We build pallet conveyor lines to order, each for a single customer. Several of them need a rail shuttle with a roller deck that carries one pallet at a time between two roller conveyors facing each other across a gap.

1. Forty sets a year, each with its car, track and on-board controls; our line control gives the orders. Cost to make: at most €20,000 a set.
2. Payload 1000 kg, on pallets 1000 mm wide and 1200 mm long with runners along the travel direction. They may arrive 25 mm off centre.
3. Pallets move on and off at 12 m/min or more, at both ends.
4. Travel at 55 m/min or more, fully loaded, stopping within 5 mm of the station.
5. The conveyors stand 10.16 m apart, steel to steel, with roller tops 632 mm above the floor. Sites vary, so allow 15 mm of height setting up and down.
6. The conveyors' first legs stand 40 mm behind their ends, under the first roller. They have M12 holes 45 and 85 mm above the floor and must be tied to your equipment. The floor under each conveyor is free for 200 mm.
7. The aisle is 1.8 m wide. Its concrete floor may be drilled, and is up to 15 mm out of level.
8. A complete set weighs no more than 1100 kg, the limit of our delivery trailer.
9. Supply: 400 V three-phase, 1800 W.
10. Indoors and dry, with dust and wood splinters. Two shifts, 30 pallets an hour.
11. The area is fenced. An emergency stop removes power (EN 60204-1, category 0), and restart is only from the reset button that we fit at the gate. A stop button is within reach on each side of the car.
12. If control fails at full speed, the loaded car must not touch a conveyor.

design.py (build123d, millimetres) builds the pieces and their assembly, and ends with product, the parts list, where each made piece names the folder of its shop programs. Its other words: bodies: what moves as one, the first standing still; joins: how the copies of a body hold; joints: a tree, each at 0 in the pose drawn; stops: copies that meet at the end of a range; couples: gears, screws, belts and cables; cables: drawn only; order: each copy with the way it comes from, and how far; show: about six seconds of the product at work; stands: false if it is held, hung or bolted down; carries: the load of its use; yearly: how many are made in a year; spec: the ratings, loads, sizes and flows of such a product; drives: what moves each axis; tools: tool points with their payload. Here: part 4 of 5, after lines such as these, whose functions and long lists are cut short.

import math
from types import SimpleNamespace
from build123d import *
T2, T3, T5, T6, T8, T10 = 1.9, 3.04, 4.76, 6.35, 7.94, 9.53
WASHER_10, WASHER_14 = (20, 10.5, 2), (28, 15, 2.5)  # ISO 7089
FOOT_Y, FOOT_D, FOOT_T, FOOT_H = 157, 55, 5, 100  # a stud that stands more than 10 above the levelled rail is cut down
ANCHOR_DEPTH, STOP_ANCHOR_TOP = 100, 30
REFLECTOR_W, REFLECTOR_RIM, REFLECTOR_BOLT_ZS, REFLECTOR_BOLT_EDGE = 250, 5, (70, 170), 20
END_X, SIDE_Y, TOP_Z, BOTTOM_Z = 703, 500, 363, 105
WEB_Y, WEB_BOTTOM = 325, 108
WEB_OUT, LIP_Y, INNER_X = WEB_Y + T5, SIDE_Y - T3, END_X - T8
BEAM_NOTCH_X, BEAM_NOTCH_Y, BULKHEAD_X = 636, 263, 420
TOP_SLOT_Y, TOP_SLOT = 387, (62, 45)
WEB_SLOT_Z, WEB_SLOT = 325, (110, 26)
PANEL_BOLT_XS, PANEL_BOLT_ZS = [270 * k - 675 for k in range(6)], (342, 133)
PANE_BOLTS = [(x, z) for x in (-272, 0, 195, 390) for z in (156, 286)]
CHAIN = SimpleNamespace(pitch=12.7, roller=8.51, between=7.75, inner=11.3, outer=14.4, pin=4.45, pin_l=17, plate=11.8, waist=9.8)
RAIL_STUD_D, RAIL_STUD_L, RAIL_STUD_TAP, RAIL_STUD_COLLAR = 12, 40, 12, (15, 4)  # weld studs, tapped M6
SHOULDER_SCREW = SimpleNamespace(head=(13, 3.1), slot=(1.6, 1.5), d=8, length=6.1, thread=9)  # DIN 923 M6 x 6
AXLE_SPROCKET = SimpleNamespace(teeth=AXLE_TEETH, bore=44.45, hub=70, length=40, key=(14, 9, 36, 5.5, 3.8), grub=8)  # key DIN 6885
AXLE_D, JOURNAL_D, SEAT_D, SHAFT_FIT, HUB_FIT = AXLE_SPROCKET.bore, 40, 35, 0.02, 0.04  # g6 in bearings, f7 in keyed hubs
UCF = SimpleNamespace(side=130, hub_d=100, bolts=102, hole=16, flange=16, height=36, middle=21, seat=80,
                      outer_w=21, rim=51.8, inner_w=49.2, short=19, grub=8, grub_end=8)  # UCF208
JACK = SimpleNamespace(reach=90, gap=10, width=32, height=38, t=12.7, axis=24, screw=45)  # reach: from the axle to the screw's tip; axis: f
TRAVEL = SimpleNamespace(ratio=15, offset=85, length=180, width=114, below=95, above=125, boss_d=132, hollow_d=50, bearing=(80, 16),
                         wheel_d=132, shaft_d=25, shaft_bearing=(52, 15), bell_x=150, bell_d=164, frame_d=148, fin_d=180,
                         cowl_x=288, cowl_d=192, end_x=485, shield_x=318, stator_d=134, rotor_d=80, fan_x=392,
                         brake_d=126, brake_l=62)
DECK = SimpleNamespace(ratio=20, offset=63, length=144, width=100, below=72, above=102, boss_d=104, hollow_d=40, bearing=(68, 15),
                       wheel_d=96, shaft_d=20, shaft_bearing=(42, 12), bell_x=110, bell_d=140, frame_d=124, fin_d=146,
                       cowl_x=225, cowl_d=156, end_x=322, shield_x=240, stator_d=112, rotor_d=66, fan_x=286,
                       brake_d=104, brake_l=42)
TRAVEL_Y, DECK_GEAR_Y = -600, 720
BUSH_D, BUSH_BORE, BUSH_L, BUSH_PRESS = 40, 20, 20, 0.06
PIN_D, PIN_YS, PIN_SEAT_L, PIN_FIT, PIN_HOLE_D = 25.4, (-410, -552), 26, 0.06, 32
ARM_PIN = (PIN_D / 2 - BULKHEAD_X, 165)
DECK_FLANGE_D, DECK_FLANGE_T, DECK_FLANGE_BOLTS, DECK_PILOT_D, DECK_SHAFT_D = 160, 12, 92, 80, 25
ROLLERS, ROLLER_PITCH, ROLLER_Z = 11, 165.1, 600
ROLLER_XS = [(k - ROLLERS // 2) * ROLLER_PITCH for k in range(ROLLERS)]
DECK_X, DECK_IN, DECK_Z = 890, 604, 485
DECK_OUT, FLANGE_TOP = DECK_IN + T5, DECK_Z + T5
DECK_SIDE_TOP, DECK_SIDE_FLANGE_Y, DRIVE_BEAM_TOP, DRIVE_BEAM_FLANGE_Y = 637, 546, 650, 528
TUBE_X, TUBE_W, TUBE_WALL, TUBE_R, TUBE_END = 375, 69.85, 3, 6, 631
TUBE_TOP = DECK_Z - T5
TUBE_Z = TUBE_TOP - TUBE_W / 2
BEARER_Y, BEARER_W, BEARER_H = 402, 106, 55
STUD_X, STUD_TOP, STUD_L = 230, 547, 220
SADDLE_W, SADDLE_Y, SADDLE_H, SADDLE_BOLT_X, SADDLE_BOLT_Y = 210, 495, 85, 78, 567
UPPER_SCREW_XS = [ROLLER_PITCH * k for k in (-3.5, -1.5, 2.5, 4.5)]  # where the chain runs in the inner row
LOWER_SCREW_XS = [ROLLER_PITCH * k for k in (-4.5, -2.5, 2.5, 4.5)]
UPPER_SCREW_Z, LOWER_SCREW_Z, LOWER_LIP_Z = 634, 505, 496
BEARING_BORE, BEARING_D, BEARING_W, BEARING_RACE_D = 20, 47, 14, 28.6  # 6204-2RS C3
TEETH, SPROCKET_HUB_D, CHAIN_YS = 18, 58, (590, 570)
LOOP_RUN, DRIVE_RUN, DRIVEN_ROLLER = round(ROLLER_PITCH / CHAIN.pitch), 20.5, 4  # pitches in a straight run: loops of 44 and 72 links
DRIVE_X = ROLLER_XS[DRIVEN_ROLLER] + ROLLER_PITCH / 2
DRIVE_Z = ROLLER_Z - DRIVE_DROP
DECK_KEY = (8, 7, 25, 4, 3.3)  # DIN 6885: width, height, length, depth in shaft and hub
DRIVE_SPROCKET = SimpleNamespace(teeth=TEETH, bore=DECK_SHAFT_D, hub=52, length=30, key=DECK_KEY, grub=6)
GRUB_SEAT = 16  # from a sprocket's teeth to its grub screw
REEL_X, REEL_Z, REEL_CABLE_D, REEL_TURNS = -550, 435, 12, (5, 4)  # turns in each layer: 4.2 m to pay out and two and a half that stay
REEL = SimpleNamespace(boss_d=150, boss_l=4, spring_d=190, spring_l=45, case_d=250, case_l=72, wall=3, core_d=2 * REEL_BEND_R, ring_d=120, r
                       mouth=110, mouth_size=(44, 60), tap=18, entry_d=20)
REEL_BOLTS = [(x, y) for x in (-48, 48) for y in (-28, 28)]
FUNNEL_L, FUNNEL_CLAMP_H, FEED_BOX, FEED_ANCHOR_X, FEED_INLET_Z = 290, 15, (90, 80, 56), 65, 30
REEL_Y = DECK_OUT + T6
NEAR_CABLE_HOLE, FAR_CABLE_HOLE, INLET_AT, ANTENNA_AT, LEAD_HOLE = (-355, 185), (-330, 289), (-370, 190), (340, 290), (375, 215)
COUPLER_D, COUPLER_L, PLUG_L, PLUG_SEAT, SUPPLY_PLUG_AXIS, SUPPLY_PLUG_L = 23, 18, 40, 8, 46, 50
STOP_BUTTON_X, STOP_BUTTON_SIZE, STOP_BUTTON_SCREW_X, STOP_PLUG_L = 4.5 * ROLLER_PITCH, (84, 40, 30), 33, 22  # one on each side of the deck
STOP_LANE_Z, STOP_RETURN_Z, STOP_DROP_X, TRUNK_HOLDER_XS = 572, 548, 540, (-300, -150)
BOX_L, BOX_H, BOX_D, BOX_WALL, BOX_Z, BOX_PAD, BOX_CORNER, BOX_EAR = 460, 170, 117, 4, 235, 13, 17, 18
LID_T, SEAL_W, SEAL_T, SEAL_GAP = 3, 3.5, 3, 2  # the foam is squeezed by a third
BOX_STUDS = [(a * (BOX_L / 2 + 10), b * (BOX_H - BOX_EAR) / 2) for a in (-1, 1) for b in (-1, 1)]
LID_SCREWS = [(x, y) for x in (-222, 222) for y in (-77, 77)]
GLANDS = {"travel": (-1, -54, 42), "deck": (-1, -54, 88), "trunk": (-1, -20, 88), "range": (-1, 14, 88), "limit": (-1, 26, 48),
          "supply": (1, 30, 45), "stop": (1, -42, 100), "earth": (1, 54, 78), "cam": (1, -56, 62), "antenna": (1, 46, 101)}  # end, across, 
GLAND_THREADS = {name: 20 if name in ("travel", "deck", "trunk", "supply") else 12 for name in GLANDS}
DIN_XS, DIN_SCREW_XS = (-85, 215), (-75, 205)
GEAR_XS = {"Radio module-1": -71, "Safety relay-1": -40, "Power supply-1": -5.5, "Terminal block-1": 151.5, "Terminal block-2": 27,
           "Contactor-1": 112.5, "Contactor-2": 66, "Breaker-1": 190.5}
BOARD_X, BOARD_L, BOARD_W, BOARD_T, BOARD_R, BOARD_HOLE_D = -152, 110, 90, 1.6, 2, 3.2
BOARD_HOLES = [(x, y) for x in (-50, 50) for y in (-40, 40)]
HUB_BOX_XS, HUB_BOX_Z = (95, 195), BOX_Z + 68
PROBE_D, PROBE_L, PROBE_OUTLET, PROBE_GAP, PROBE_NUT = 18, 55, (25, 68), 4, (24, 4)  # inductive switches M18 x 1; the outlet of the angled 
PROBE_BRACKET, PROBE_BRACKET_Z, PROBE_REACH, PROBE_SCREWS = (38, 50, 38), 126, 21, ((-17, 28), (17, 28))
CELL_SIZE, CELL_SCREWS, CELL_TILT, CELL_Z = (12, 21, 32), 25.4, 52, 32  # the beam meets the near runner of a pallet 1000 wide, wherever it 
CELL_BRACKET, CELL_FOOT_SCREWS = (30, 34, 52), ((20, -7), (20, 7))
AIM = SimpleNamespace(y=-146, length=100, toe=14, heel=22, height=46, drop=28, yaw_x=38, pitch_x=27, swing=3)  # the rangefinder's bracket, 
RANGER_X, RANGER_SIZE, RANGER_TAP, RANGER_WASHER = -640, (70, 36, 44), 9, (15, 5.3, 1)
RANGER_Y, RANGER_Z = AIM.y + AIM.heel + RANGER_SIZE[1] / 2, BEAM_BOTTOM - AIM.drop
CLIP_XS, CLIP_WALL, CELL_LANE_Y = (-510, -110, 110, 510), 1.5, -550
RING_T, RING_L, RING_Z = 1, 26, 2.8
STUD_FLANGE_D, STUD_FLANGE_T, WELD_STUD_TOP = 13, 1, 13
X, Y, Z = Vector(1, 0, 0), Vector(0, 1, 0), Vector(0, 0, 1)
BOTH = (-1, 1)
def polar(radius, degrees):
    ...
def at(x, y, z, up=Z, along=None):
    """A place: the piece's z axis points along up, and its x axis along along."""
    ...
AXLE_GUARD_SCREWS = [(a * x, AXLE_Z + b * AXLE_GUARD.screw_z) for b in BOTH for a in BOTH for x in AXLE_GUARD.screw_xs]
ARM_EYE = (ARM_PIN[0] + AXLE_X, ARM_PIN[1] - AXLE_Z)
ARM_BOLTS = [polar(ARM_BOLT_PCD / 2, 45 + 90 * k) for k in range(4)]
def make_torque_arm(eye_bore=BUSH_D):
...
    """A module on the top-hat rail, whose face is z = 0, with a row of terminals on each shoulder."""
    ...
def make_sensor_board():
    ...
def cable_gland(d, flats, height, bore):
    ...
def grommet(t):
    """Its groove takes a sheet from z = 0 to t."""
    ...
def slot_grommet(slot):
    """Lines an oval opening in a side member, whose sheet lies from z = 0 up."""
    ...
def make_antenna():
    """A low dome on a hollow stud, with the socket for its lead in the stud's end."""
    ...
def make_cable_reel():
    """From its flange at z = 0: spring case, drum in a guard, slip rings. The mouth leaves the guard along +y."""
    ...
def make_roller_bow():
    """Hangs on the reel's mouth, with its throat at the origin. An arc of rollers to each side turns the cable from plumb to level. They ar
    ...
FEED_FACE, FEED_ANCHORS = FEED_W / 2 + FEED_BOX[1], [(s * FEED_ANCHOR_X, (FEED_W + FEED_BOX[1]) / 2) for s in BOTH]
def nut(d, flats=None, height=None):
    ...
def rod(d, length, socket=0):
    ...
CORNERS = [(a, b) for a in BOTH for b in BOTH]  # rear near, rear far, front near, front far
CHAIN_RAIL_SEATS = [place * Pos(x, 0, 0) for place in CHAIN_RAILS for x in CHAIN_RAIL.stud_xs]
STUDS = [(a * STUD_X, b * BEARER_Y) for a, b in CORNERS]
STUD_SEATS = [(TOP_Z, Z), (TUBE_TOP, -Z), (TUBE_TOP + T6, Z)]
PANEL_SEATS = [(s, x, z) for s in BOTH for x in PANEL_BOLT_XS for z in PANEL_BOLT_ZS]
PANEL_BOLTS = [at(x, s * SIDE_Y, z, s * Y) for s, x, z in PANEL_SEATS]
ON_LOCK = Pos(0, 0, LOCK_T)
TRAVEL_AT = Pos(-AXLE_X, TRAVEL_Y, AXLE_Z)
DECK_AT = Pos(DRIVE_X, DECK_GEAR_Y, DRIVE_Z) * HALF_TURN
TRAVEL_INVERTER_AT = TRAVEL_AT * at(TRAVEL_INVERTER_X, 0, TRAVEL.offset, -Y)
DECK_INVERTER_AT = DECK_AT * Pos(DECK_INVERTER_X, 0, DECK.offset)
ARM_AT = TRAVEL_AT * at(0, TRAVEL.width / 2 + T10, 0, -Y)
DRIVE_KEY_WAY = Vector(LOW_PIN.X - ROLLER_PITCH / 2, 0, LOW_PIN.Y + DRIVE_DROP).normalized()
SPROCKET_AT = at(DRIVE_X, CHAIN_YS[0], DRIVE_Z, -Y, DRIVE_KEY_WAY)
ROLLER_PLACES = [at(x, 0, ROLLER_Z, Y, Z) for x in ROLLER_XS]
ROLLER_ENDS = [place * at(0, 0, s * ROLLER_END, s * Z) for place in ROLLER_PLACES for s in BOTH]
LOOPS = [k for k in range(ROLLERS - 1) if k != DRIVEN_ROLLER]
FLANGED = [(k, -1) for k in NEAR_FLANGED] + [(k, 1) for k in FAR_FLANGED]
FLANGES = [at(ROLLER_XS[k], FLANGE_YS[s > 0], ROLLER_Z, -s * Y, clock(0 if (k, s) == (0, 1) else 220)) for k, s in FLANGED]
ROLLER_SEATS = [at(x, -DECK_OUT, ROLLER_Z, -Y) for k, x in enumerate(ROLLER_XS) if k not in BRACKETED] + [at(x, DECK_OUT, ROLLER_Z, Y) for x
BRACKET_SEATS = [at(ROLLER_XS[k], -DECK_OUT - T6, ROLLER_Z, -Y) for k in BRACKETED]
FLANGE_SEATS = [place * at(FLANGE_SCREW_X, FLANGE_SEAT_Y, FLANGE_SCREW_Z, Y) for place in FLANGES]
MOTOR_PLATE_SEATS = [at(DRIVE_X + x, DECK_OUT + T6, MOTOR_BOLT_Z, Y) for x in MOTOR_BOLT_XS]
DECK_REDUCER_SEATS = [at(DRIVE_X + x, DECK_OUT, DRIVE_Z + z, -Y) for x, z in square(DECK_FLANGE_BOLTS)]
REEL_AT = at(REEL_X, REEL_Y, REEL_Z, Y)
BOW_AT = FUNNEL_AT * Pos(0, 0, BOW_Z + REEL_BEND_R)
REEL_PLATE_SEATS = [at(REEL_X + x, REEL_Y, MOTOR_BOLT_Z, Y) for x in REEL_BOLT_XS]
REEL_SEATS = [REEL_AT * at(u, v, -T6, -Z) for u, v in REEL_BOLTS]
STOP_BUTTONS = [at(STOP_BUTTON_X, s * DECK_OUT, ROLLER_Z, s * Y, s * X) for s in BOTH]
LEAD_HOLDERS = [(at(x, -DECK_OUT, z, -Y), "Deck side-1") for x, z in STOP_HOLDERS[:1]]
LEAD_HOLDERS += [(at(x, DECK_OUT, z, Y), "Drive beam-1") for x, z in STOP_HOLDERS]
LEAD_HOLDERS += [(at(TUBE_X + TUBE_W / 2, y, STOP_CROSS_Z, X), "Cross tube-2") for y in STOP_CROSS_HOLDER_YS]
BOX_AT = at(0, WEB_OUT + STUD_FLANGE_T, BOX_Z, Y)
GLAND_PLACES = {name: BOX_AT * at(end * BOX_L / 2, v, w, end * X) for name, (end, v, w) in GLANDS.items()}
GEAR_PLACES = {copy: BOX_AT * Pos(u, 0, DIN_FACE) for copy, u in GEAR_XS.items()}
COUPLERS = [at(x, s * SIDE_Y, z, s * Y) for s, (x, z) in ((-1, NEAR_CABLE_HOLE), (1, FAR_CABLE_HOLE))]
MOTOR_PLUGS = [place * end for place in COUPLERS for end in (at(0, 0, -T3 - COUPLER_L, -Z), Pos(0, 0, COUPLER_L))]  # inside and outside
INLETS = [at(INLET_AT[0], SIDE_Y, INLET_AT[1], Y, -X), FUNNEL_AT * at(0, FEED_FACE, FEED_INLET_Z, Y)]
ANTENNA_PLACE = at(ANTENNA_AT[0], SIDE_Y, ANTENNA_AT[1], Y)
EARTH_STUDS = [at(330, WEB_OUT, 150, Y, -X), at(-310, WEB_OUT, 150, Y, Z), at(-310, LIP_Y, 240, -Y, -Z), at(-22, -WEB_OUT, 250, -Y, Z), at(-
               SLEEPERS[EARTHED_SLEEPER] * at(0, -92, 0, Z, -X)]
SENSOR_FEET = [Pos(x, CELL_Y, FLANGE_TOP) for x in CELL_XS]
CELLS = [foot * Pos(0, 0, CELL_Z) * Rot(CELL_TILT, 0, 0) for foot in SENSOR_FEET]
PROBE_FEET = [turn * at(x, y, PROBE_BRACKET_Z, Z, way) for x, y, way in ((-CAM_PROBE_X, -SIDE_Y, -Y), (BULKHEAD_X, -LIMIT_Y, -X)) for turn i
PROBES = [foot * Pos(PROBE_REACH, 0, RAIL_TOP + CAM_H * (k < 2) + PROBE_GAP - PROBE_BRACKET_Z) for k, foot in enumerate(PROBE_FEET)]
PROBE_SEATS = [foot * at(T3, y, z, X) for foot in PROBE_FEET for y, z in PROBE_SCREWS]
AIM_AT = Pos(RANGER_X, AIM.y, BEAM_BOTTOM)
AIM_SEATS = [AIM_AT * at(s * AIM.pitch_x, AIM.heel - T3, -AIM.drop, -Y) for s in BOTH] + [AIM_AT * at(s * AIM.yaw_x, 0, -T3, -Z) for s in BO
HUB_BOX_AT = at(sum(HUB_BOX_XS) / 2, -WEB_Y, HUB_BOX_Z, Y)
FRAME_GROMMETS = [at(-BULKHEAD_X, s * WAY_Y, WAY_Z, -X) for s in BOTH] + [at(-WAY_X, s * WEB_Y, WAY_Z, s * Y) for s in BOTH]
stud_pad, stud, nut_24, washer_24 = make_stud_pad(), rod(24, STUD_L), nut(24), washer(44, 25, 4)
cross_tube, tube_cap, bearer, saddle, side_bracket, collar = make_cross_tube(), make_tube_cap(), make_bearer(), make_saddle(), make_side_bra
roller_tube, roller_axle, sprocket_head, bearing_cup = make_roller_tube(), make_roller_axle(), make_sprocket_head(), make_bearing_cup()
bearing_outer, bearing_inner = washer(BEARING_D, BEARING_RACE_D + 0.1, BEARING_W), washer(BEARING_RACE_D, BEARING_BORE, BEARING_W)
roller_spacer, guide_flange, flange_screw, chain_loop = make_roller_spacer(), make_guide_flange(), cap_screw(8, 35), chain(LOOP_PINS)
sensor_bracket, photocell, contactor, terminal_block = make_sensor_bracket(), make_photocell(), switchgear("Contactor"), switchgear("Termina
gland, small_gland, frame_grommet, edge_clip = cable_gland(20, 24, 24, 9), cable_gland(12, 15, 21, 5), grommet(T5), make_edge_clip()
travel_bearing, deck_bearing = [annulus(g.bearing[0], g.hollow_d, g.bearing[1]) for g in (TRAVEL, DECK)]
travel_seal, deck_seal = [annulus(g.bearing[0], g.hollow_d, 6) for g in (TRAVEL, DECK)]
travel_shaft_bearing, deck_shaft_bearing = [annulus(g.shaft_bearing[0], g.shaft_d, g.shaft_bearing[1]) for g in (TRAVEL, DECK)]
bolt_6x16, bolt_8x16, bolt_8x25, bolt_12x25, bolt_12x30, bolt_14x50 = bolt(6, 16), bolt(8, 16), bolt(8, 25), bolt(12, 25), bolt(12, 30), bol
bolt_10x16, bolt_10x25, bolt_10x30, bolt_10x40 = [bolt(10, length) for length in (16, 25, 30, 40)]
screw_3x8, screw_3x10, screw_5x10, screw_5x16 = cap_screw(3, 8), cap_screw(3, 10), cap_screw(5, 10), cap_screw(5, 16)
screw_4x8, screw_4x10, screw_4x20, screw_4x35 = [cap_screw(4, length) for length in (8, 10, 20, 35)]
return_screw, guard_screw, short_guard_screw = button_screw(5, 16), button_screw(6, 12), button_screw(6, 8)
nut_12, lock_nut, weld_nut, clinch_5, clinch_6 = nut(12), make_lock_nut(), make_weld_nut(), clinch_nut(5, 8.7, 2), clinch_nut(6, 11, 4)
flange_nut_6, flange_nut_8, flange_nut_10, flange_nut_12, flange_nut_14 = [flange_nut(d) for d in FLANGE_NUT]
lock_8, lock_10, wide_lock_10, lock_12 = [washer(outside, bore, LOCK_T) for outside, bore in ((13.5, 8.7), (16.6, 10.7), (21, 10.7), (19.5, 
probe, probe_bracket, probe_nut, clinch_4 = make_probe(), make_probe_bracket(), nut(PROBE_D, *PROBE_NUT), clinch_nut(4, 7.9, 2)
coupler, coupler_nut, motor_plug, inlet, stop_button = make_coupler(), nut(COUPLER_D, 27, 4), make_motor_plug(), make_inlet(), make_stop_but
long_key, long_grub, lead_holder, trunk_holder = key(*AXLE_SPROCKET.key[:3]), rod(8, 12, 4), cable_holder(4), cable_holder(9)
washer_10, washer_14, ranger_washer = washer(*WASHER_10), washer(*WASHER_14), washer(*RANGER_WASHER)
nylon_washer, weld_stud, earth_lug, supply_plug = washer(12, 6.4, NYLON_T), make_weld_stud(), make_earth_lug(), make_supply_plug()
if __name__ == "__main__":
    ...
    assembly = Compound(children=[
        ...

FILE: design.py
        TRAVEL_AT * reducer_case(TRAVEL, tapped=ARM_BOLTS),  # Travel reducer case-1
        TRAVEL_AT * make_travel_output(),  # Travel hollow shaft-1
        TRAVEL_AT * worm_wheel(TRAVEL),  # Travel worm wheel-1
        TRAVEL_AT * worm(TRAVEL),  # Travel worm-1
        *[TRAVEL_AT * at(0, y, 0, Y) * travel_bearing for y in output_bearing_ys(TRAVEL)],  # Travel output bearing
        *[TRAVEL_AT * at(0, s * (TRAVEL.width / 2 - 6), 0, Y) * travel_seal for s in BOTH],  # Travel lip seal
        *[TRAVEL_AT * at(x, 0, TRAVEL.offset, X) * travel_shaft_bearing for x in shaft_bearing_xs(TRAVEL)],  # Travel shaft bearing
        TRAVEL_AT * motor_frame(TRAVEL, 180),  # Travel motor frame-1
        TRAVEL_AT * stator(TRAVEL),  # Travel stator-1
        TRAVEL_AT * rotor(TRAVEL, ENCODER_XS[0] + 25),  # Travel rotor-1
        TRAVEL_AT * brake(TRAVEL),  # Travel brake-1
        TRAVEL_AT * brake_disc(TRAVEL),  # Travel brake disc-1
        TRAVEL_AT * make_encoder(),  # Travel encoder-1
        TRAVEL_AT * cowl(TRAVEL),  # Travel cowl-1
        TRAVEL_INVERTER_AT * make_travel_inverter(),  # Travel inverter-1
        TRAVEL_INVERTER_AT * inverter_board(170, 100, TRAVEL_LID_Z + 4),  # Travel inverter board-1
        ARM_AT * make_torque_arm(),  # Torque arm-1
        *[ARM_AT * at(u, v, 0, -Z) * ON_LOCK * bolt_8x25 for u, v in ARM_BOLTS],  # Arm bolt
        *[ARM_AT * at(u, v, 0, -Z) * lock_8 for u, v in ARM_BOLTS],  # Arm lock washer
        ARM_AT * Pos(*ARM_EYE, (T10 - BUSH_L) / 2) * make_torque_bush(),  # Torque bush-1
        at(ARM_PIN[0], PIN_YS[0], ARM_PIN[1], -Y) * make_torque_pin(),  # Torque pin-1

        *[Pos(x, y, STUD_TOP) * stud for x, y in STUDS],  # Deck stud
        *[at(x, y, z, way) * washer_24 for z, way in STUD_SEATS for x, y in STUDS],  # Stud washer
        *[at(x, y, z, way) * Pos(0, 0, 4) * nut_24 for z, way in STUD_SEATS for x, y in STUDS],  # Stud nut
        *[at(x, y, TOP_Z - T5 - T6, -Z) * nut_24 for x, y in STUDS],  # Pad nut
        *[Pos(s * TUBE_X, 0, TUBE_Z) * cross_tube for s in BOTH],  # Cross tube
        *[at(a * TUBE_X, b * TUBE_END, TUBE_Z, b * Y) * tube_cap for a, b in CORNERS],  # Tube cap
        *[Pos(0, s * BEARER_Y, TUBE_TOP) * bearer for s in BOTH],  # Bearer
        *[Pos(a * TUBE_X, 0, 0) * Rot(0, 0, 90 - 90 * b) * saddle for a, b in CORNERS],  # Saddle
        *[at(s * TUBE_X, -DECK_OUT, 0, -Y) * side_bracket for s in BOTH],  # Side bracket
        *[at(s * TUBE_X, -DECK_OUT - T6, 0, -Y) * collar for s in BOTH],  # Collar
        make_deck_side(),  # Deck side-1
        make_drive_beam(),  # Drive beam-1
        *[Pos(x, s * SADDLE_BOLT_Y, FLANGE_TOP) * washer_10 for s in BOTH for x in SADDLE_BOLT_XS],  # Saddle washer
        *[Pos(x, s * SADDLE_BOLT_Y, FLANGE_TOP + WASHER_10[2]) * bolt_10x25 for s in BOTH for x in SADDLE_BOLT_XS],  # Saddle bolt
        *[at(x, s * SADDLE_BOLT_Y, TUBE_TOP, -Z) * flange_nut_10 for s in BOTH for x in SADDLE_BOLT_XS],  # Saddle nut
        make_upper_guard(),  # Upper guard-1
        make_lower_guard(),  # Lower guard-1
        Pos(DRIVE_X, 0, 0) * make_drive_guard(),  # Drive guard-1
        *[at(x, DECK_OUT + T2, UPPER_SCREW_Z, Y) * guard_screw for x in UPPER_SCREW_XS],  # Upper guard screw
        *[at(x, DECK_IN, UPPER_SCREW_Z, -Y) * clinch_6 for x in UPPER_SCREW_XS],  # Upper guard nut
        *[at(x, DECK_OUT, LOWER_SCREW_Z, Y) * guard_screw for x in LOWER_SCREW_XS],  # Lower guard screw
        *[at(x, DECK_IN - T2, LOWER_SCREW_Z, -Y) * clinch_6 for x in LOWER_SCREW_XS],  # Lower guard nut
        *[at(DRIVE_X + x, DECK_OUT - T2, z, -Y) * short_guard_screw for x, z in DRIVE_GUARD_SCREWS],  # Drive guard screw

        *[place * roller_tube for place in ROLLER_PLACES],  # Roller tube
        *[place * bearing_cup for place in ROLLER_ENDS[::2]],  # Bearing cup
        *[place * sprocket_head for place in ROLLER_ENDS[1::2]],  # Sprocket head
        *[place * roller_axle for place in ROLLER_PLACES],  # Roller axle
        *[place * Pos(0, 0, -BEARING_W) * bearing_outer for place in ROLLER_ENDS],  # Roller bearing outer ring
        *[place * Pos(0, 0, -BEARING_W) * bearing_inner for place in ROLLER_ENDS],  # Roller bearing inner ring
        *[place * roller_spacer for place in ROLLER_ENDS],  # Roller spacer
        *[place * ON_LOCK * bolt_12x25 for place in ROLLER_SEATS],  # Roller bolt
        *[place * ON_LOCK * bolt_12x30 for place in BRACKET_SEATS],  # Bracket bolt
        *[place * lock_12 for place in BRACKET_SEATS + ROLLER_SEATS],  # Roller lock washer
        *[place * guide_flange for place in FLANGES],  # Guide flange
        *[place * ON_LOCK * flange_screw for place in FLANGE_SEATS],  # Flange screw
        *[place * lock_8 for place in FLANGE_SEATS],  # Flange lock washer
        *[at(ROLLER_XS[k], CHAIN_YS[k % 2], ROLLER_Z, -Y) * chain_loop for k in LOOPS],  # Roller chain
        at(ROLLER_XS[DRIVEN_ROLLER], CHAIN_YS[0], ROLLER_Z, -Y) * chain(DRIVE_PINS),  # Drive chain-1

        at(DRIVE_X, DECK_OUT + T6, 0, -Y) * make_motor_plate(),  # Motor plate-1
        *[place * ON_LOCK * bolt_10x25 for place in MOTOR_PLATE_SEATS],  # Motor plate bolt
        *[place * wide_lock_10 for place in MOTOR_PLATE_SEATS],  # Motor plate lock washer
        *[place * at(0, 0, -T6 - T5, -Z) * weld_nut for place in MOTOR_PLATE_SEATS],  # Motor plate nut
        *[place * bolt_10x30 for place in DECK_REDUCER_SEATS],  # Deck reducer bolt
        *[place * at(0, 0, -T6 - DECK_FLANGE_T, -Z) * flange_nut_10 for place in DECK_REDUCER_SEATS],  # Deck reducer nut
        DECK_AT * reducer_case(DECK, flange=DECK_FLANGE_Y),  # Deck reducer case-1
        at(DRIVE_X, DECK_GEAR_Y, DRIVE_Z, Y.cross(DRIVE_KEY_WAY), DRIVE_KEY_WAY) * make_deck_output(),  # Deck output shaft-1
        DECK_AT * worm_wheel(DECK),  # Deck worm wheel-1
        DECK_AT * worm(DECK),  # Deck worm-1
        *[DECK_AT * at(0, y, 0, Y) * deck_bearing for y in output_bearing_ys(DECK)],  # Deck output bearing
        *[DECK_AT * at(0, s * (DECK.width / 2 - 6), 0, Y) * deck_seal for s in BOTH],  # Deck lip seal
        *[DECK_AT * at(x, 0, DECK.offset, X) * deck_shaft_bearing for x in shaft_bearing_xs(DECK)],  # Deck shaft bearing
        DECK_AT * motor_frame(DECK, 90),  # Deck motor frame-1
        DECK_AT * stator(DECK),  # Deck stator-1
        DECK_AT * rotor(DECK, DECK.fan_x + 24),  # Deck rotor-1
        DECK_AT * brake(DECK),  # Deck brake-1
        DECK_AT * brake_disc(DECK),  # Deck brake disc-1
        DECK_AT * cowl(DECK),  # Deck cowl-1
        DECK_INVERTER_AT * make_deck_inverter(),  # Deck inverter-1
        DECK_INVERTER_AT * inverter_board(124, 94, DECK_LID_Z + 4),  # Deck inverter board-1
        SPROCKET_AT * sprocket(DRIVE_SPROCKET),  # Drive sprocket-1
        SPROCKET_AT * at(DECK_SHAFT_D / 2 - DECK_KEY[3], 0, CHAIN_YS[0] - DECK_KEY_Y, X, Z) * key(*DECK_KEY[:3]),  # Sprocket key-1
        SPROCKET_AT * at(0, (DECK_SHAFT_D - SHAFT_FIT) / 2 + 12, GRUB_SEAT, Y) * rod(6, 12, 3),  # Sprocket grub screw-1

        *[place * sensor_bracket for place in SENSOR_FEET],  # Sensor bracket
        *[place * Pos(u, v, T3) * screw_4x8 for place in SENSOR_FEET for u, v in CELL_FOOT_SCREWS],  # Sensor bracket screw
        *[place * photocell for place in CELLS],  # Photocell
        *[place * at(T3, y, z, X) * screw_3x10 for place in SENSOR_FEET for y, z in CELL_HOLES],  # Photocell screw
        *[place * probe_bracket for place in PROBE_FEET],  # Probe bracket
        *[place * probe for place in PROBES],  # Inductive switch
        *[place * Pos(PROBE_REACH, 0, z) * probe_nut for place in PROBE_FEET for z in (-PROBE_NUT[1], T3)],  # Probe nut
        *[place * screw_4x10 for place in PROBE_SEATS[:4]],  # Cam probe screw
        *[place * at(0, 0, -2 * T3, -Z) * clinch_4 for place in PROBE_SEATS[:4]],  # Cam probe nut
        *[place * screw_4x8 for place in PROBE_SEATS[4:]],  # Limit probe screw
        AIM_AT * make_aiming_bracket(),  # Aiming bracket-1
        Pos(RANGER_X, RANGER_Y, RANGER_Z) * make_rangefinder(),  # Rangefinder-1
        *[place * ranger_washer for place in AIM_SEATS],  # Rangefinder washer
        *[place * Pos(0, 0, RANGER_WASHER[2]) * screw_5x10 for place in AIM_SEATS],  # Rangefinder screw
        HUB_BOX_AT * make_sensor_hub(),  # Sensor hub-1
        *[at(x, 14 - WEB_Y, HUB_BOX_Z, Y) * screw_4x20 for x in HUB_BOX_XS],  # Hub screw
        BOX_AT * make_control_box(),  # Control box-1
        *[BOX_AT * Pos(u, v, -STUD_FLANGE_T) * weld_stud for u, v in BOX_STUDS],  # Box stud
        *[BOX_AT * Pos(u, v, BOX_WALL) * flange_nut_6 for u, v in BOX_STUDS],  # Box nut
        BOX_AT * Pos(0, 0, BOX_D) * make_box_lid(),  # Box lid-1
        BOX_AT * Pos(0, 0, BOX_D + SEAL_GAP) * make_lid_seal(),  # Lid seal-1
        *[BOX_AT * Pos(u, v, BOX_D + SEAL_GAP + LID_T) * screw_5x16 for u, v in LID_SCREWS],  # Lid screw
        *[GLAND_PLACES[name] * gland for name in ("travel", "deck", "trunk")],  # Gland
        GLAND_PLACES["supply"] * cable_gland(20, 24, 24, REEL_CABLE_D),  # Supply gland-1
        *[place * small_gland for name, place in GLAND_PLACES.items() if GLAND_THREADS[name] == 12],  # Small gland
        BOX_AT * Pos(0, 0, BOX_PAD) * make_din_rail(),  # Top-hat rail-1
        *[BOX_AT * Pos(u, 0, BOX_PAD + 1) * screw_5x10 for u in DIN_SCREW_XS],  # Top-hat rail screw
        *[GEAR_PLACES[f"Terminal block-{n}"] * terminal_block for n in (1, 2)],  # Terminal block
        GEAR_PLACES["Breaker-1"] * switchgear("Breaker"),  # Breaker-1
        *[GEAR_PLACES[f"Contactor-{n}"] * contactor for n in (1, 2)],  # Contactor
        GEAR_PLACES["Power supply-1"] * switchgear("Power supply"),  # Power supply-1
        GEAR_PLACES["Safety relay-1"] * switchgear("Safety relay"),  # Safety relay-1
        GEAR_PLACES["Radio module-1"] * switchgear("Radio module"),  # Radio module-1
        BOX_AT * Pos(BOARD_X, 0, BOX_PAD) * make_sensor_board(),  # Sensor board-1
        *[BOX_AT * Pos(BOARD_X + u, v, BOX_PAD + BOARD_T) * screw_3x8 for u, v in BOARD_HOLES],  # Board screw
        *[place * frame_grommet for place in FRAME_GROMMETS],  # Frame grommet
        Pos(0, -TOP_SLOT_Y, TOP_Z - T5) * slot_grommet(TOP_SLOT),  # Slot grommet-1
        at(0, -WEB_Y, WEB_SLOT_Z, -Y) * slot_grommet(WEB_SLOT),  # Web grommet-1
        at(LEAD_HOLE[0], LIP_Y, LEAD_HOLE[1], Y) * grommet(T3),  # Cover grommet-1
        *[place * coupler for place in COUPLERS],  # Motor coupler
        *[place * at(0, 0, -T3, -Z) * coupler_nut for place in COUPLERS],  # Coupler nut

        *[place * motor_plug for place in MOTOR_PLUGS],  # Motor plug
        *[place * lead_holder for place, _ in LEAD_HOLDERS],  # Lead holder
        *[at(x, -WEB_Y, HUB_BOX_Z, Y) * trunk_holder for x in TRUNK_HOLDER_XS],  # Trunk holder
        *[Pos(x, -DECK_SIDE_FLANGE_Y, FLANGE_TOP) * edge_clip for x in CLIP_XS],  # Edge clip
        *[place * weld_stud for place in EARTH_STUDS],  # Earth stud
        *[place * Pos(0, 0, STUD_FLANGE_T) * earth_lug for place in EARTH_STUDS],  # Earth lug
        *[place * Pos(0, 0, STUD_FLANGE_T + RING_T) * flange_nut_6 for place in EARTH_STUDS],  # Earth nut
        *[place * inlet for place in INLETS],  # Inlet
        INLETS[0] * at(0, 0, -T3, -Z) * nut(25, 30, 3.5),  # Inlet nut-1
        *[place * supply_plug for place in INLETS],  # Supply plug
        at(REEL_X, REEL_Y, 0, -Y) * make_reel_plate(),  # Reel plate-1
        *[place * ON_LOCK * bolt_10x25 for place in REEL_PLATE_SEATS + REEL_SEATS],  # Reel bolt
        *[place * lock_10 for place in REEL_PLATE_SEATS + REEL_SEATS],  # Reel lock washer
        *[place * at(0, 0, -T6 - T5, -Z) * weld_nut for place in REEL_PLATE_SEATS],  # Reel plate nut
        REEL_AT * make_cable_reel(),  # Cable reel-1
        BOW_AT * make_roller_bow(),  # Roller bow-1
        ANTENNA_PLACE * make_antenna(),  # Antenna-1
        ANTENNA_PLACE * at(0, 0, -T3, -Z) * nut(16, 20, 3),  # Antenna nut-1
        *[place * stop_button for place in STOP_BUTTONS],  # Stop button
        *[place * Pos(s * STOP_BUTTON_SCREW_X, 0, STOP_BUTTON_SIZE[2]) * screw_4x35 for place in STOP_BUTTONS for s in BOTH],  # Stop button screw
    ])


# ---------------------------------------------------------------- product

YELLOW, BLUE, ZINC = "#c8940a paint", "#1c22c0 paint", "zinc steel"
TRAVEL_UNIT = "worm gearbox size 85, 15:1, hollow shaft 35, with motor 400 V 0.75 kW, brake 10 N m with hand release, encoder and inverter with safe speed monitor"
DECK_UNIT = "worm gearbox size 63, 20:1, output flange and shaft 25, with motor 400 V 0.55 kW, brake 5 N m and inverter"
FLANGE_UNIT = "four-bolt flange bearing, series 208, bore 40, with two grub screws M8"
REEL_UNIT = "spring cable reel with two-way roller bow R 90, 70 m/min, pull 40 to 80 N, 14 slip rings 400 V 16 A, for 6 m of reeling cable"
CONTROL_BOX = "die-cast enclosure 460 x 170 x 120, IP66, with four ears, drilled and tapped"
BOX_LID = "lid with foam seal for the die-cast enclosure 460 x 170, IP66"


def made(finish, *names, material="mild steel S235"):
    return {name: {"folder": name.lower().replace(" ", "_"), "material": material, "finish": finish} for name in names}


def standard(size, *names):
    return {name: {"bought": size, "finish": ZINC} for name in names}


def unit(name, material, finish, grams, *threads):
    return {"bought": name, "material": material, "finish": finish, "grams": grams, **({"threads": list(threads)} if threads else {})}


def thread(d, pitch, start, end, male=False):
    return {"male": male, "d": d, "pitch": pitch, "from": list(start), "to": list(end)}


def flange_nuts(d, pitch, grams, *names):
    return {name: unit(f"serrated flange nut M{d}, class 8, zinc plated, DIN 6923", "steel", ZINC, grams, thread(d, pitch, (0, 0, 0), (0, 0, d))) for name in names}


def lock_washers(size, grams, *names):
    return {name: unit(f"wedge-locking washer pair {size}, DIN 25201", "steel", ZINC, grams) for name in names}


def gearmotor(prefix, name, grams, case_threads=()):
    """The pieces that both gearmotors have; grams in their order."""
    kinds = [("reducer case", "aluminium A380", BLUE), ("worm wheel", "phosphor bronze", "bronze"), ("worm", "case-hardening steel 16MnCr5", "bright steel"),
             ("output bearing", "bearing steel 100Cr6", "bright steel"), ("lip seal", "rubber NBR", BLUE), ("shaft bearing", "bearing steel 100Cr6", "bright steel"),
             ("motor frame", "aluminium A380", BLUE), ("stator", "electrical steel M400-50A", "copper"), ("rotor", "steel C45", "bright steel"),
             ("cowl", "steel DC01", BLUE), ("inverter", "aluminium A380", BLUE), ("inverter board", "FR4", "green plastic"),
             ("brake", "steel", "black paint"), ("brake disc", "aluminium 6061-T6", "grey steel")]
    return {f"{prefix} {kind}": unit(name, material, finish, g, *(case_threads if kind == "reducer case" else ())) for (kind, material, finish), g in zip(kinds, grams)}


pieces = {
    **made(ZINC, "Flat rail", "Guide bar", "Cam strip", "Cam", "Limit flag", "Roller tube", "Sensor bracket", "Probe bracket", "Reel plate",
           "Tension plate", "Aiming bracket", "Reflector plate"),
    **made(YELLOW, "End beam", "End plate", "Bulkhead", "Lug", "Near panel", "Antenna cover", "Cable cover", "Box door", "Wiper bracket", "Fin", "Torque arm",
           "Cross tube", "Bearer", "Saddle", "Side bracket", "Collar", "Deck side", "Drive beam", "Motor plate", "Upper guard", "Lower guard", "Drive guard",
           "Right axle guard", "Left axle guard", "Bearing plate"),
    **made(YELLOW, "Side member", "Stud pad", "Sill", "Torque pin", "Jack lug", material="structural steel S355"),
    **made(ZINC, "Sleeper", "Joint sleeper", "Sleeper pad", "Joint pad", "End stop", "Stop rib", "Sprocket head", "Bearing cup", material="structural steel S355"),
    **made("light grey aluminium", "Guide flange", material="aluminium 6061-T6"),
    **made(ZINC, "Axle", "Drive stub", "Roller axle", material="steel C45"),
    **made("blackened steel", "Guide wheel", "Plain wheel", material="steel C45"),
    **made(ZINC, "End washer", "Roller spacer", material="free-cutting steel 11SMnPb30"),
    **made("black plastic", "Long wiper", "Short wiper", "Chain rail", material="acetal (POM)"),
    **made("clear", "Pane", material="acrylic"),
    **made("green plastic", "Sensor board", material="FR4"),

    # A screw with no lock washer or lock nut has a locking patch on its thread
    **standard("ISO4032 M12", "Foot nut"),
    **standard("ISO10642 M8x40", "Rail screw"),
    **standard("ISO10642 M8x25", "Cam screw"),
    **standard("ISO4017 M12x30", "Axle bolt", "Bracket bolt"),
    **standard("ISO4017 M12x25", "Roller bolt"),
    **standard("ISO4017 M10x16", "Panel bolt"),
    **standard("ISO7089 M10", "Saddle washer"),
    **standard("ISO4017 M10x25", "Saddle bolt", "Wiper bolt", "Motor plate bolt", "Reel bolt"),
    **standard("ISO4017 M10x30", "Deck reducer bolt"),
    **standard("ISO4017 M10x40", "Stub bolt"),
    **standard(f"ISO4017 M10x{JACK.screw}", "Jack screw"),
    **standard("ISO4032 M10", "Jack nut"),
    **standard("ISO4017 M14x50", "Bearing bolt"),
    **standard("ISO7089 M14", "Bearing washer"),
    **standard("ISO4017 M8x25", "Arm bolt", "Plate bolt"),
    **standard("ISO4017 M8x16", "Reflector bolt"),
    **standard("ISO4017 M6x16", "Pane bolt"),
    **standard("ISO7040 M6", "Pane nut"),
    "Pane washer": {"bought": "NYLON M6", "finish": "white plastic"},
    **standard(f"ROD M24x{STUD_L}", "Deck stud"),
    **standard("ISO7089 M24", "Stud washer"),
    **standard("ISO4032 M24", "Stud nut", "Pad nut"),
    **standard("ISO7380 M5x16", "Return screw"),
    **standard("CLINCH M4", "Cam probe nut"),
    **standard("CLINCH M5", "Return nut"),
    **standard("CLINCH M6", "Upper guard nut", "Lower guard nut"),
    **standard("ISO7380 M8x25", "Wiper screw"),
    **standard("ISO7380 M6x12", "Upper guard screw", "Lower guard screw"),
    **standard("ISO7380 M6x8", "Drive guard screw", "Axle guard screw"),
    **standard("ISO4762 M8x35", "Flange screw"),
    **standard("ISO4762 M5x16", "Lid screw"),
    **standard("ISO4762 M5x10", "Top-hat rail screw", "Rangefinder screw"),
    **standard("ISO4762 M4x20", "Hub screw"),
    **standard("ISO4762 M4x35", "Stop button screw"),
    **standard("ISO4762 M4x10", "Cam probe screw"),
    **standard("ISO4762 M4x8", "Sensor bracket screw", "Limit probe screw"),
    **standard("ISO4762 M3x10", "Photocell screw"),
    **standard("ISO4762 M3x8", "Board screw"),
    **standard("ISO4026 M8x8", "Bearing grub screw"),
    **standard("ISO4026 M8x12", "Axle sprocket grub screw"),
    **standard("ISO4026 M6x12", "Sprocket grub screw"),
    **standard("BEARING 6204", "Roller bearing outer ring", "Roller bearing inner ring"),

    "Foot": unit("levelling foot M12 x 95, steel base 55, 1000 kg", "steel", ZINC, 175, thread(12, 1.75, (0, 0, FOOT_T), (0, 0, FOOT_H), True)),
    **{name: unit(f"bonded anchor M12, steel 8.8, {ANCHOR_DEPTH} in the floor and {height} above it", "steel", ZINC, grams,
                  thread(12, 1.75, (0, 0, 0), (0, 0, height), True)) for name, height, grams in (("Rail anchor", FOOT_H, 88), ("Stop anchor", STOP_ANCHOR_TOP, 26))},
    **flange_nuts(6, 1, 3.8, "Box nut", "Earth nut"),
    **flange_nuts(8, 1.25, 7.5, "Plate nut"),
    **flange_nuts(10, 1.5, 13, "Saddle nut", "Deck reducer nut"),
    **flange_nuts(12, 1.75, 22, "Levelling nut", "Stop nut", "Buffer nut"),
    **flange_nuts(14, 2, 35, "Bearing nut"),
    **lock_washers("M8", 1.6, "Arm lock washer", "Flange lock washer", "Block lock washer"),
    **lock_washers("M10", 2.4, "Wiper lock washer", "Stub lock washer", "Reel lock washer"),
    **lock_washers("M10, wide", 4.9, "Motor plate lock washer"),
    **lock_washers("M12", 3.2, "Axle lock washer", "Roller lock washer"),
    **{name: unit("hexagon weld nut M10, DIN 929, unplated", "mild steel S235", YELLOW, 11, thread(10, 1.5, (0, 0, -1.1), (0, 0, 8)))
       for name in ("Panel nut", "Wiper nut", "Motor plate nut", "Reel plate nut")},
    **{name: unit("short-cycle weld stud M6 x 12 with a flange of 13, steel 4.8, copper plated", "mild steel S235", "copper plated steel", 3.6,
                  thread(6, 1, (0, 0, STUD_FLANGE_T), (0, 0, WELD_STUD_TOP), True))
       for name in ("Box stud", "Earth stud")},
    "Chain rail screw": unit("shoulder screw DIN 923 M6 x 6 x 9, with locking patch", "steel", ZINC, 7, thread(6, 1, (0, 0, 0), (0, 0, -SHOULDER_SCREW.thread), True)),
    "Chain rail stud": unit(f"drawn-arc weld stud {RAIL_STUD_D} x {RAIL_STUD_L}, tapped M6, steel 4.8", "mild steel S235", YELLOW, 35,
                            thread(6, 1, (0, 0, RAIL_STUD_L), (0, 0, RAIL_STUD_L - RAIL_STUD_TAP))),
    "Foot washer": unit("large washer ISO 7093 M12 x 37", "steel", ZINC, 22),
    "Buffer": unit("cellular crane buffer 100 x 150 with stud M12, 1500 J in a stroke of 105", "polyurethane foam", "black rubber", 650, thread(12, 1.75, (0, 0, 0), (0, 0, -25), True)),
    "Reflector": unit(f"self-adhesive reflector foil {REFLECTOR_W} x {REFLECTOR_W}", "PET", "white plastic", 38),
    "Tube cap": unit("ribbed tube end plug for tube 70 x 70 x 2-4", "polyethylene", "black plastic", 30),
    "Flange unit housing": unit(FLANGE_UNIT, "cast iron", "#3c4656 paint", 1280),
    "Flange unit outer ring": unit(FLANGE_UNIT, "bearing steel 100Cr6", "bright steel", 341),
    "Flange unit inner ring": unit(FLANGE_UNIT, "bearing steel 100Cr6", "bright steel", 279,
                                   *[thread(8, 1.25, (*polar(UCF.rim / 2, a), GRUB_Z), (*polar(JOURNAL_D / 2, a), GRUB_Z)) for a in GRUB_ANGLES]),
    "Axle key": unit("parallel key DIN6885 A 10 x 8 x 50, steel C45", "steel C45", "bright steel", 30),
    "Sprocket key": unit("parallel key DIN6885 A 8 x 7 x 25, steel C45", "steel C45", "bright steel", 10),
    "Axle sprocket key": unit("parallel key DIN6885 A 14 x 9 x 36, steel C45", "steel C45", "bright steel", 33),
    "Return shim": unit("slotted shim 24 x 16 for M5, from a set of 0.5 to 3 thick", "stainless steel 304", "bright steel", 3.6),
    "Torque bush": unit("rubber-metal bush 20 x 40 x 20, with steel sleeves, 3 kN radial", "rubber NR", "black rubber", 65),
    **{name: unit(f"roller chain 08B-1, simplex, {len(pins)} pitches", "steel", "grey steel", round(0.69 * CHAIN.pitch * len(pins)))
       for name, pins in (("Roller chain", LOOP_PINS), ("Drive chain", DRIVE_PINS), ("Axle chain", AXLE_PINS))},
    **{name: unit(f"sprocket 08B-1, {s.teeth} teeth, bore {s.bore}, keyway {s.key[0]}", "steel C45", "steel", grams,
                  thread(s.grub, pitch, (0, s.hub / 2, GRUB_SEAT), (0, s.bore / 2, GRUB_SEAT)))
       for name, s, pitch, grams in (("Drive sprocket", DRIVE_SPROCKET, 1, 470), ("Axle sprocket", AXLE_SPROCKET, 1.25, 820))},

    **gearmotor("Travel", TRAVEL_UNIT, (5200, 1900, 1100, 260, 30, 130, 2600, 6200, 4300, 1100, 1900, 500, 2600, 200),
                [thread(8, 1.25, (u, TRAVEL.width / 2, v), (u, TRAVEL.width / 2 - 16, v)) for u, v in ARM_BOLTS]),
    "Travel hollow shaft": unit(TRAVEL_UNIT, "steel C45", "bright steel", 910),
    "Travel encoder": unit(TRAVEL_UNIT, "aluminium 6061-T6", "black paint", 300),
    **gearmotor("Deck", DECK_UNIT, (3600, 950, 650, 190, 20, 70, 1500, 3600, 2300, 550, 1300, 400, 1400, 110)),
    "Deck output shaft": unit(DECK_UNIT, "steel C45", "bright steel", 1840),

    "Photocell": unit("photocell with background suppression, 24 V, PNP, 300 mm", "ABS", "black plastic", 20,
                      *[thread(3, 0.5, (0, 0, s * CELL_SCREWS / 2), (-CELL_SIZE[0], 0, s * CELL_SCREWS / 2)) for s in BOTH]),
    "Inductive switch": unit("inductive safety switch M18 x 1, 24 V, flush, 8 mm, two outputs that open on steel or a fault, angled M12 plug", "brass C360", "nickel", 75,
                             thread(PROBE_D, 1, (0, 0, 0), (0, 0, PROBE_L), True)),
    "Probe nut": unit("hex lock nut M18x1, 24 across flats, 4 high", "brass C360", "nickel", 8.3, thread(PROBE_D, 1, (0, 0, 0), (0, 0, PROBE_NUT[1]))),
    "Rangefinder": unit("laser rangefinder 24 V 3 W, 0.1 to 30 m, 1 mm, visible spot, RS-485 fieldbus", "zinc", "black paint", 230,
                        *[thread(5, 0.8, (s * AIM.pitch_x, -RANGER_SIZE[1] / 2, 0), (s * AIM.pitch_x, RANGER_TAP - RANGER_SIZE[1] / 2, 0)) for s in BOTH]),
    "Rangefinder washer": unit("large washer ISO 7093 M5 x 15", "steel", ZINC, 1.2),
    "Sensor hub": unit("passive sensor distributor, 6 x M8 of 4 poles, 24 V", "PBT-GF30", "black plastic", 90),
    "Control box": unit(CONTROL_BOX, "aluminium A380", "light grey paint", 2700,
                        *[thread(5, 0.8, (u, v, BOX_D), (u, v, BOX_D - 14)) for u, v in LID_SCREWS],
                        *[thread(5, 0.8, (u, 0, BOX_PAD), (u, 0, 1.5)) for u in DIN_SCREW_XS],
                        *[thread(3, 0.5, (BOARD_X + u, v, BOX_PAD), (BOARD_X + u, v, BOX_WALL)) for u, v in BOARD_HOLES],
                        *[thread(GLAND_THREADS[name], 1.5, (end * BOX_L / 2, v, w), (end * (BOX_L / 2 - 8), v, w)) for name, (end, v, w) in GLANDS.items()]),
    "Box lid": unit(BOX_LID, "aluminium A380", "light grey paint", 630),
    "Lid seal": unit(BOX_LID, "foam", "black rubber", 4),
    **{name: unit(f"sealed cable gland M20 x 1.5, cable {span}, IP68", "PA6", "grey plastic", 10, thread(20, 1.5, (0, 0, 0), (0, 0, -8), True))
       for name, span in (("Gland", "6 to 10"), ("Supply gland", "10 to 14"))},
    "Motor coupler": unit("keyed panel coupler M23, hybrid, 400 V 16 A, 4 power and 6 signal poles", "brass C360", "nickel", 85,
                          thread(COUPLER_D, 1, (0, 0, 0), (0, 0, -T3 - COUPLER_L), True), thread(COUPLER_D, 1, (0, 0, 4), (0, 0, COUPLER_L), True)),
    "Coupler nut": unit("hex lock nut M23x1, 27 across flats, 4 high", "brass C360", "nickel", 7.3, thread(COUPLER_D, 1, (0, 0, 0), (0, 0, 4))),
    "Motor plug": unit("keyed cable plug M23 with cord grip, hybrid, 400 V 16 A", "brass C360", "nickel", 70, thread(COUPLER_D, 1, (0, 0, -PLUG_SEAT), (0, 0, 0))),
    "Small gland": unit("sealed cable gland M12 x 1.5, cable 3 to 6.5, IP68", "PA6", "grey plastic", 4, thread(12, 1.5, (0, 0, 0), (0, 0, -8), True)),
    "Top-hat rail": unit("top-hat rail EN 60715 35 x 7.5, 300 long", "steel", ZINC, 100),
    "Terminal block": unit("rail terminal group 4 mm2, three earth terminals to the rail and ten signal terminals in tiers", "PA6", "grey plastic", 70),
    "Breaker": unit("circuit breaker and isolator, 3 poles, 400 V 10 A", "PA6", "light grey plastic", 340),
    "Contactor": unit("contactor 400 V 9 A, 3 poles and a mirror contact, coil 24 V", "PA6", "grey plastic", 300),
    "Power supply": unit("rail power supply 400 V to 24 V 60 W, fused, short-circuit proof", "PC", "grey plastic", 330),
    "Safety relay": unit("configurable safety relay 24 V, four two-channel inputs, a fifth as timed override, monitored reset and feedback loop",
                         "PA6", "yellow plastic", 180),
    "Radio module": unit("radio I/O module 24 V, 8 inputs, RS-485 fieldbus master, antenna socket", "PA6", "dark grey plastic", 200),
    "Frame grommet": {**unit("rubber grommet for a 32 mm hole, 32 x 24, 5 mm panel", "rubber EPDM", "black rubber", 6), "flexible": True},
    "Slot grommet": {**unit("oval rubber grommet for an opening 62 x 45, 5 mm panel", "rubber EPDM", "black rubber", 9), "flexible": True},
    "Web grommet": {**unit("oval rubber grommet for an opening 110 x 26, 5 mm panel", "rubber EPDM", "black rubber", 13), "flexible": True},
    "Cover grommet": {**unit("rubber grommet for a 32 mm hole, 32 x 24, 3 mm panel", "rubber EPDM", "black rubber", 5), "flexible": True},
    **{name: unit(f"self-adhesive cable clip 19 x 19 for a cable of {d}", "PA6", "black plastic", 1.5) for name, d in (("Lead holder", 4), ("Trunk holder", 9))},
    "Edge clip": unit("push-on cable clip for a sheet's edge of 3 to 6", "PA6", "black plastic", 1.2),
    "Earth lug": unit("crimp ring terminal for M6 and 4 mm2, uninsulated", "copper", "tin", 3),
    "Inlet": unit("keyed panel plug M25, 400 V 16 A, 4 power and 10 signal poles", "brass C360", "nickel", 90,
                  thread(25, 1.5, (0, 0, 0), (0, 0, -20), True), thread(28, 1.5, (0, 0, 10), (0, 0, 28), True)),
    "Inlet nut": unit("hex lock nut M25x1.5, 30 across flats, 3.5 high", "brass C360", "nickel", 9.5, thread(25, 1.5, (0, 0, 0), (0, 0, 3.5))),
    "Supply plug": unit("keyed angled cable socket with cord grip, 400 V 16 A, 4 power and 10 signal poles", "brass C360", "nickel", 140,
                        thread(28, 1.5, (0, 0, 14), (0, 0, 28))),
    "Cable reel": unit(REEL_UNIT, "steel DC01", YELLOW, 9500, *[thread(10, 1.5, (u, v, 0), (u, v, REEL.tap)) for u, v in REEL_BOLTS]),
    "Roller bow": unit(REEL_UNIT, "steel", ZINC, 1700),
    "Feed funnel": unit("two-way feed funnel R 90 for a reeling cable, with cable clamp and terminal box 400 V 16 A", "aluminium A356", "light grey paint", 3100,
                        thread(25, 1.5, (0, FEED_FACE, FEED_INLET_Z), (0, FEED_FACE - 22, FEED_INLET_Z))),
    "Antenna": unit("dome antenna 2.4 GHz, IP67, stud M16 with SMA socket", "ASA", "black plastic", 45, thread(16, 1.5, (0, 0, 0), (0, 0, -14), True)),
    "Antenna nut": unit("hex lock nut M16x1.5, 20 across flats, 3 high", "brass C360", "nickel", 3.7, thread(16, 1.5, (0, 0, 0), (0, 0, 3))),
    "Stop button": unit("emergency stop station 84 x 40, red mushroom, twist release, 2 NC, two M12 plugs", "PA6", "red plastic", 70),
}


def each(name, count):
    """Copies by number: the first count, or those in a list."""
    return [f"{name}-{k}" for k in (range(1, count + 1) if isinstance(count, int) else count)]


def ones(*names):
    return [f"{name}-1" for name in names]


def put(copies, way, travel=60):
    return {"put": [copies] if isinstance(copies, str) else copies, "from": list(way), "travel": travel}


def lead(copies, *moves):
    """A way in round corners, given from the piece's place outward."""
    return {"put": [copies] if isinstance(copies, str) else copies, "path": [list(move) for move in moves]}


def sides(near, far, travel=60):
    """Steps from the guide side and from the drive side."""
    return [put(near, -Y, travel), put(far, Y, travel)]


def group(name, *steps):
    return {"group": name, "steps": list(steps)}


def turned_by(place, way):
    """A direction given in a place's coordinates."""
    return (place * Pos(way)).position - place.position


TRAVEL_FIXED = ones("Travel reducer case", "Travel motor frame", "Travel stator", "Travel brake", "Travel encoder", "Travel cowl", "Travel inverter",
                    "Travel inverter board") + each("Travel output bearing", 2) + each("Travel lip seal", 2) + each("Travel shaft bearing", 4)
TRAVEL_OUTPUT, TRAVEL_ROTOR = ones("Travel hollow shaft", "Travel worm wheel"), ones("Travel rotor", "Travel worm", "Travel brake disc")
DECK_FIXED = ones("Deck reducer case", "Deck motor frame", "Deck stator", "Deck brake", "Deck cowl", "Deck inverter",
                  "Deck inverter board") + each("Deck output bearing", 2) + each("Deck lip seal", 2) + each("Deck shaft bearing", 4)
DECK_OUTPUT, DECK_ROTOR = ones("Deck output shaft", "Deck worm wheel"), ones("Deck rotor", "Deck worm", "Deck brake disc")
SWITCHGEAR = list(GEAR_XS)


def flanges_on(roller):
    return [n + 1 for n, (k, _) in enumerate(FLANGED) if k == roller]


def roller_body(k):
    return [f"Roller tube-{k + 1}", f"Bearing cup-{k + 1}", f"Sprocket head-{k + 1}", *each("Roller bearing outer ring", (2 * k + 1, 2 * k + 2)),
            *each("Guide flange", flanges_on(k)), *each("Flange screw", flanges_on(k)), *each("Flange lock washer", flanges_on(k))]


def axle_body(n):
    ends = (2 * n - 1, 2 * n)
    return [f"Axle-{n}", f"Guide wheel-{n}", f"Plain wheel-{n}", *each("Axle key", ends), *each("End washer", ends), *each("Axle bolt", ends),
            *each("Axle lock washer", ends), *each("Flange unit inner ring", ends), *each("Bearing grub screw", range(4 * n - 3, 4 * n + 1)),
            f"Axle sprocket-{n}", f"Axle sprocket key-{n}", f"Axle sprocket grub screw-{n}"]


CAR_COUNTS = {
    "Side member": 2, "End beam": 2, "End plate": 4, "Bulkhead": 4, "Sill": 2, "Lug": 4, "Stud pad": 4, "Panel nut": len(PANEL_SEATS), "Near panel": 1,
    "Antenna cover": 1, "Cable cover": 1, "Box door": 1, "Panel bolt": len(PANEL_BOLTS), "Return screw": 8, "Return nut": 8, "Pane": 1,
    "Pane bolt": len(PANE_BOLTS), "Pane washer": len(PANE_BOLTS), "Pane nut": len(PANE_BOLTS), "Wiper bracket": 4, "Fin": 2, "Wiper bolt": 12,
    "Wiper lock washer": 12, "Wiper nut": 12, "Long wiper": 2, "Short wiper": 4, "Wiper screw": 8, "Block lock washer": 8, "Flange unit housing": 4,
    "Flange unit outer ring": 4, "Bearing bolt": 16, "Bearing nut": 16, "Torque arm": 1, "Arm bolt": 4, "Arm lock washer": 4, "Torque bush": 1, "Torque pin": 1,
    "Axle chain": 1, "Deck stud": 4, "Stud washer": 12, "Stud nut": 12, "Pad nut": 4, "Cross tube": 2, "Tube cap": 4, "Bearer": 2, "Saddle": 4,
    "Side bracket": 2, "Collar": 2, "Deck side": 1, "Drive beam": 1, "Saddle washer": 8, "Saddle bolt": 8, "Saddle nut": 8, "Upper guard": 1, "Lower guard": 1, "Drive guard": 1,
    "Upper guard screw": 4, "Upper guard nut": 4, "Lower guard screw": 4, "Lower guard nut": 4, "Drive guard screw": 4, "Roller axle": ROLLERS,
    "Roller bearing inner ring": 2 * ROLLERS, "Roller spacer": 2 * ROLLERS, "Roller bolt": len(ROLLER_SEATS), "Bracket bolt": len(BRACKET_SEATS),
    "Roller lock washer": 2 * ROLLERS, "Roller chain": len(LOOPS), "Drive chain": 1, "Motor plate": 1, "Motor plate bolt": 4, "Motor plate lock washer": 4,
    "Motor plate nut": 4, "Deck reducer bolt": 4, "Deck reducer nut": 4, "Sensor bracket": 4, "Sensor bracket screw": 8, "Photocell": 4, "Photocell screw": 8,
    "Rangefinder": 1, "Rangefinder screw": 4, "Sensor hub": 1, "Hub screw": 2, "Control box": 1, "Box stud": 4, "Box nut": 4, "Box lid": 1, "Lid seal": 1,
    "Lid screw": 4, "Gland": 3, "Small gland": 6, "Top-hat rail": 1, "Top-hat rail screw": 2, "Sensor board": 1, "Board screw": 4, "Frame grommet": 4,
    "Slot grommet": 1, "Web grommet": 1, "Cover grommet": 1, "Edge clip": len(CLIP_XS), "Earth stud": 5, "Earth lug": 5, "Earth nut": 5,
    "Inlet": 1, "Inlet nut": 1, "Supply plug": 1, "Stop button": 2, "Stop button screw": 4, "Return shim": 8, "Motor coupler": 2, "Coupler nut": 2, "Motor plug": 4,
    "Probe bracket": 4, "Inductive switch": 4, "Probe nut": 8, "Cam probe screw": 4, "Cam probe nut": 4, "Limit probe screw": 4, "Antenna": 1, "Antenna nut": 1,
    "Reel plate": 1, "Reel bolt": 6, "Reel lock washer": 6, "Reel plate nut": 2, "Cable reel": 1, "Lead holder": len(LEAD_HOLDERS), "Trunk holder": len(TRUNK_HOLDER_XS),
    "Right axle guard": 2, "Left axle guard": 2, "Axle guard screw": len(AXLE_GUARD_SCREWS), "Supply gland": 1, "Aiming bracket": 1, "Rangefinder washer": 4,
    "Bearing plate": 2, "Plate bolt": 4, "Plate nut": 4, "Tension plate": 2, "Jack lug": 2, "Jack screw": 2, "Jack nut": 2, "Bearing washer": 16,
    "Chain rail": 2, "Chain rail stud": len(CHAIN_RAIL_SEATS), "Chain rail screw": len(CHAIN_RAIL_SEATS), "Roller bow": 1,
}
bodies = {  # the chains run with their sprockets, but are counted to the car
    "track": ["Flat rail-1"],
    "car": [copy for name, count in CAR_COUNTS.items() for copy in each(name, count)] + TRAVEL_FIXED + DECK_FIXED + SWITCHGEAR,
    "drive axle": axle_body(1) + ["Drive stub-1", *each("Stub bolt", 4), *each("Stub lock washer", 4), "Axle key-5", "End washer-5", "Axle bolt-5",
                                  "Axle lock washer-5"] + TRAVEL_OUTPUT,
    "front axle": axle_body(2),
    "travel rotor": TRAVEL_ROTOR,
    "deck output": DECK_OUTPUT + ones("Drive sprocket", "Sprocket key", "Sprocket grub screw"),
    "deck rotor": DECK_ROTOR,
    **{f"roller {k + 1}": roller_body(k) for k in range(ROLLERS)},
}

FRAME_SIDE = (1, 2, 2, 1)  # the side member and sill of each end plate, bulkhead and lug
CORNER_PLATES = (3, 4, 2, 1)  # the end plate, bulkhead and lug of each corner
CORNER_PANELS = ("Near panel-1", "Cable cover-1", "Near panel-1", "Antenna cover-1")


def panel_nut_owner(s, x, z):
    plate = CORNER_PLATES[CORNERS.index((math.copysign(1, x), s))]
    if z == PANEL_BOLT_ZS[0]:
        return f"Side member-{FRAME_SIDE[plate - 1]}"
    return f"Sill-{FRAME_SIDE[plate - 1]}" if abs(x) < BULKHEAD_X else f"Lug-{plate}"
